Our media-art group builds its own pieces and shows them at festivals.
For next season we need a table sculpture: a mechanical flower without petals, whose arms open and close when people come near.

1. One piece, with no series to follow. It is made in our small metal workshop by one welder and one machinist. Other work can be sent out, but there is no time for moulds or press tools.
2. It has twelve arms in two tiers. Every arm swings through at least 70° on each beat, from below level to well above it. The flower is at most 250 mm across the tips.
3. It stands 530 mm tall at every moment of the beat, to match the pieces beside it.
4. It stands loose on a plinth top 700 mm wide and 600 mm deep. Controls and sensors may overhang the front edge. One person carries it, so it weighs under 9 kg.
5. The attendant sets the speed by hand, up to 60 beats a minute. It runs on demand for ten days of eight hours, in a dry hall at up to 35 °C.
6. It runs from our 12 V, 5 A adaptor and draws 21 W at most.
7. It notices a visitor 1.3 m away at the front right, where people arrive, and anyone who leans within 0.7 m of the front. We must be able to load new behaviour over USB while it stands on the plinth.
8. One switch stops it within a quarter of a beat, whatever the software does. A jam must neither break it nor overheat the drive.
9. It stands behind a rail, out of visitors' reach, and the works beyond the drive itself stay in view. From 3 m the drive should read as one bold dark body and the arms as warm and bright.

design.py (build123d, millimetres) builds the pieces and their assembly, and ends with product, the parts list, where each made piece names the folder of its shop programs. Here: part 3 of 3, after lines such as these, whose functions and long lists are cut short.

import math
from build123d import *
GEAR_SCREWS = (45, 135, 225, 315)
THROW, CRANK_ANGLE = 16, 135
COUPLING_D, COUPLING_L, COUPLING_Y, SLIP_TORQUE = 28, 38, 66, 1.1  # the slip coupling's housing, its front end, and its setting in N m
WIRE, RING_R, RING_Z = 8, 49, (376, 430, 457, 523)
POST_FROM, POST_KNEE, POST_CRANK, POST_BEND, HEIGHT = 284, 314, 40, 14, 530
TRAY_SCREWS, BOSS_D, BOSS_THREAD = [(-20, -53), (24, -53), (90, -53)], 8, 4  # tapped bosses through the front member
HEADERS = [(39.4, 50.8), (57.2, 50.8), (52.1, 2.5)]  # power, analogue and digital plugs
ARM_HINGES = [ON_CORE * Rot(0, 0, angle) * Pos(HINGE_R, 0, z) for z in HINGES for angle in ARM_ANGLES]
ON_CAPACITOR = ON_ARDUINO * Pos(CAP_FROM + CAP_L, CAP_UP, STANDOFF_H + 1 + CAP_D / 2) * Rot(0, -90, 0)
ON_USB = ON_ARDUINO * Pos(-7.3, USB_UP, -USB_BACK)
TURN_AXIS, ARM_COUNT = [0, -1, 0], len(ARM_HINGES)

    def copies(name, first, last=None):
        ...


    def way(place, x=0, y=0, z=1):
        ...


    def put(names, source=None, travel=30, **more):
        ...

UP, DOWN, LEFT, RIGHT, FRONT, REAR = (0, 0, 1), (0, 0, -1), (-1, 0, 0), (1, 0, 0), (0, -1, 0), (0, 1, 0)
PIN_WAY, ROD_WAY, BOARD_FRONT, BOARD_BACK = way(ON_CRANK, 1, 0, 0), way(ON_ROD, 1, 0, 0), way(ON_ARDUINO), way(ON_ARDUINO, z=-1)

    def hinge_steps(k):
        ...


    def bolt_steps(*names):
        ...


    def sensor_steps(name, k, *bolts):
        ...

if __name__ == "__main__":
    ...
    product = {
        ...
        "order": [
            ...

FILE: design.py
            put("Member end-3", LEFT), put("Member end-4", RIGHT), put("Skid-1", LEFT), put("Skid-2", RIGHT), put(copies("Skid end", 2), FRONT), put("Leg beam-1", UP),
            put(["Beam end-1", "Member end-1"], LEFT), put(["Beam end-2", "Member end-2"], RIGHT),
            put(copies("Pedestal", 2), UP), put(copies("Motor seat", 2), UP), put("Upright-1", UP), put("Bearing tube-1", FRONT, 35),
            {"group": "tower", "steps": [put("Guide sleeve-1"), put("Post-1", FRONT), put("Post-2", REAR), *[put(name, UP, 180) for name in copies("Ring", len(RING_Z))],
                                         put("Leg-1", LEFT), put("Leg-2", RIGHT)]},
            # The tower's feet are welded while a mandrel through the sleeve stands square on a bar through the bearing tube.
            put("@tower", UP), put("Journal bush-1", REAR), put(copies("Rubber foot", 4), DOWN, 10),
            {"group": "rod", "steps": [put("Rod eye-1"), put("Rod shank-1", ROD_WAY), put("Rod cheek-1", FRONT), put("Rod cheek-2", REAR), put("Eye bush-1", REAR, 20), put("Eye bush-2", FRONT, 20)]},
            # Both journals are ground between centres on the nutted-up crank; the front web is then drawn off for the rod, and its tight square brings it back true.
            {"group": "front web", "steps": [put("Front disc-1"), put("Front stub-1", FRONT)]},
            {"group": "crank", "steps": [put("Rear disc-1"), put("Rear stub-1", REAR), put("Crank pin-1", FRONT), put("@rod", FRONT, 55), put("@front web", FRONT), put("Crank nut-1", FRONT, 55)]},
            put("@crank", REAR, 100),
            # The foot is brazed with its tongue parallel to the two opposite strips, before the tube is ground and the wrist's seat reamed.
            {"group": "core", "steps": [put("Core tube-1"), *[put(f"Core strip-{k + 1}", way(ARM_HINGES[k], 1, 0, 0)) for k in (1, 4, 0, 2, 3, 5)], put("Core foot-1", DOWN),
                                        put("Wrist bush-1", FRONT)]},
            # The guide bushes cure on the pinned core, which holds them in line.
            put("Guide bush-1", DOWN, 15), put("Guide bush-2", UP, 200), put("@core", UP, 310), put("Wrist pin-1", FRONT, 60), put("Wrist clip-1", LEFT, 12),
            *[step for k in range(ARM_COUNT) for step in hinge_steps(k)],
            put(["Coupling-1", "Coupling hub-1"], REAR), put(copies("Motor shim", 2), UP), put(copies("Seat pad", 4), UP),
            {"group": "motor", "steps": [put("Motor housing-1"), put("Crown insert-1", UP), put(["Motor stator-1", "Motor rotor-1", "Gearbox housing-1", "Gearbox output-1"], REAR, 225),
                                         put(copies("Gearbox screw", len(GEAR_SCREWS)), FRONT), put("Motor cap-1", REAR), put(copies("Cap screw", 2), REAR),
                                         *[put(f"{name}-{k}", REAR, 145) for k in (1, 2) for name in ("Strap liner", "Motor strap")], put("Crown screw-1", UP)]},
            # The shims are right when the coupling slides freely over both shafts with the straps tight.
            put("@motor", REAR, 240), put(copies("Strap bolt", 4), UP), put(copies("Strap washer", 4), DOWN, 14), put(copies("Strap nut", 4), DOWN, 14), put(copies("Coupling screw", 2), PIN_WAY, 15),
            {"group": "controller", "steps": [put("Board holder-1"), put(copies("Standoff", 3, 4), BOARD_FRONT, 10), put("P-clip-1", BOARD_FRONT), put("Capacitor-1", way(ON_CAPACITOR), 40),
                                              *bolt_steps("clip")]},
            {"group": "dial", "steps": [put("Dial bracket-1"), put(["Potentiometer-1", "Potentiometer shaft-1"], DOWN), put("Potentiometer nut-1", UP), put("Dial-1", UP), put("Dial screw-1", RIGHT)]},
            {"group": "tray", "steps": [
                put("Tray-1"), put(copies("Standoff", 2), DOWN, 10), put("Thermal pad-1", UP, 45), put("Driver board-1", UP, 45), put(copies("Board screw", 2), UP), put("Sensor stalk-1", UP), *bolt_steps("stalk"),
                put("Apron-1", UP, 60), put("@dial", UP, 60), *bolt_steps("apron 1", "apron 2"), put("@controller", UP, 60), *bolt_steps("holder 1", "holder 2"),
                put("Arduino-1", UP, 70), put(copies("Board screw", 3, 4), BOARD_BACK),
                put(copies("Header plug", len(HEADERS)), BOARD_BACK), put("Stop switch-1", FRONT), put("Sensor stand-1", FRONT),
                *sensor_steps("Short ranger-1", 0, "front sensor", "stand"), *sensor_steps("Short ranger-2", 1, "side sensor"), *sensor_steps("Long ranger-1", 2, "low sensor")]},
            put("@tray", FRONT, 60), put(copies("Tray screw", len(TRAY_SCREWS)), UP), put("Fuse holder-1", FRONT, 8), put("USB plug-1", way(ON_USB, -1, 0, 0), 60),
            *[put(name, in_place="wound") for name in ("Leg tape-1", "Leg tape-2", "Tape flag-1", "Splice tape-1", "Lead tape-1", "Cord tape-1")], put("Cable tie-1", in_place="tied"), put("Ferrite-1", UP),
        ],
        "show": [{"move": {"crank": 360}, "seconds": 3, "steady": True}, {"move": {"speed": -120}, "seconds": 0.6}, {"move": {"crank": 1080}, "seconds": 2.6, "steady": True}],
        "edge": [0, -1, 131],  # the apron and the long ranger overhang the plinth's edge
        "spec": {"grams": 7600,
                 "size": [None, None, HEIGHT], "volts": 12, "watts": 21,
                 "work": [{"drive": "crank", "by": "motor", "out": "lift", "travel": 2 * THROW, "newtons": 30, "rated": 1000 * SLIP_TORQUE}]},
    }
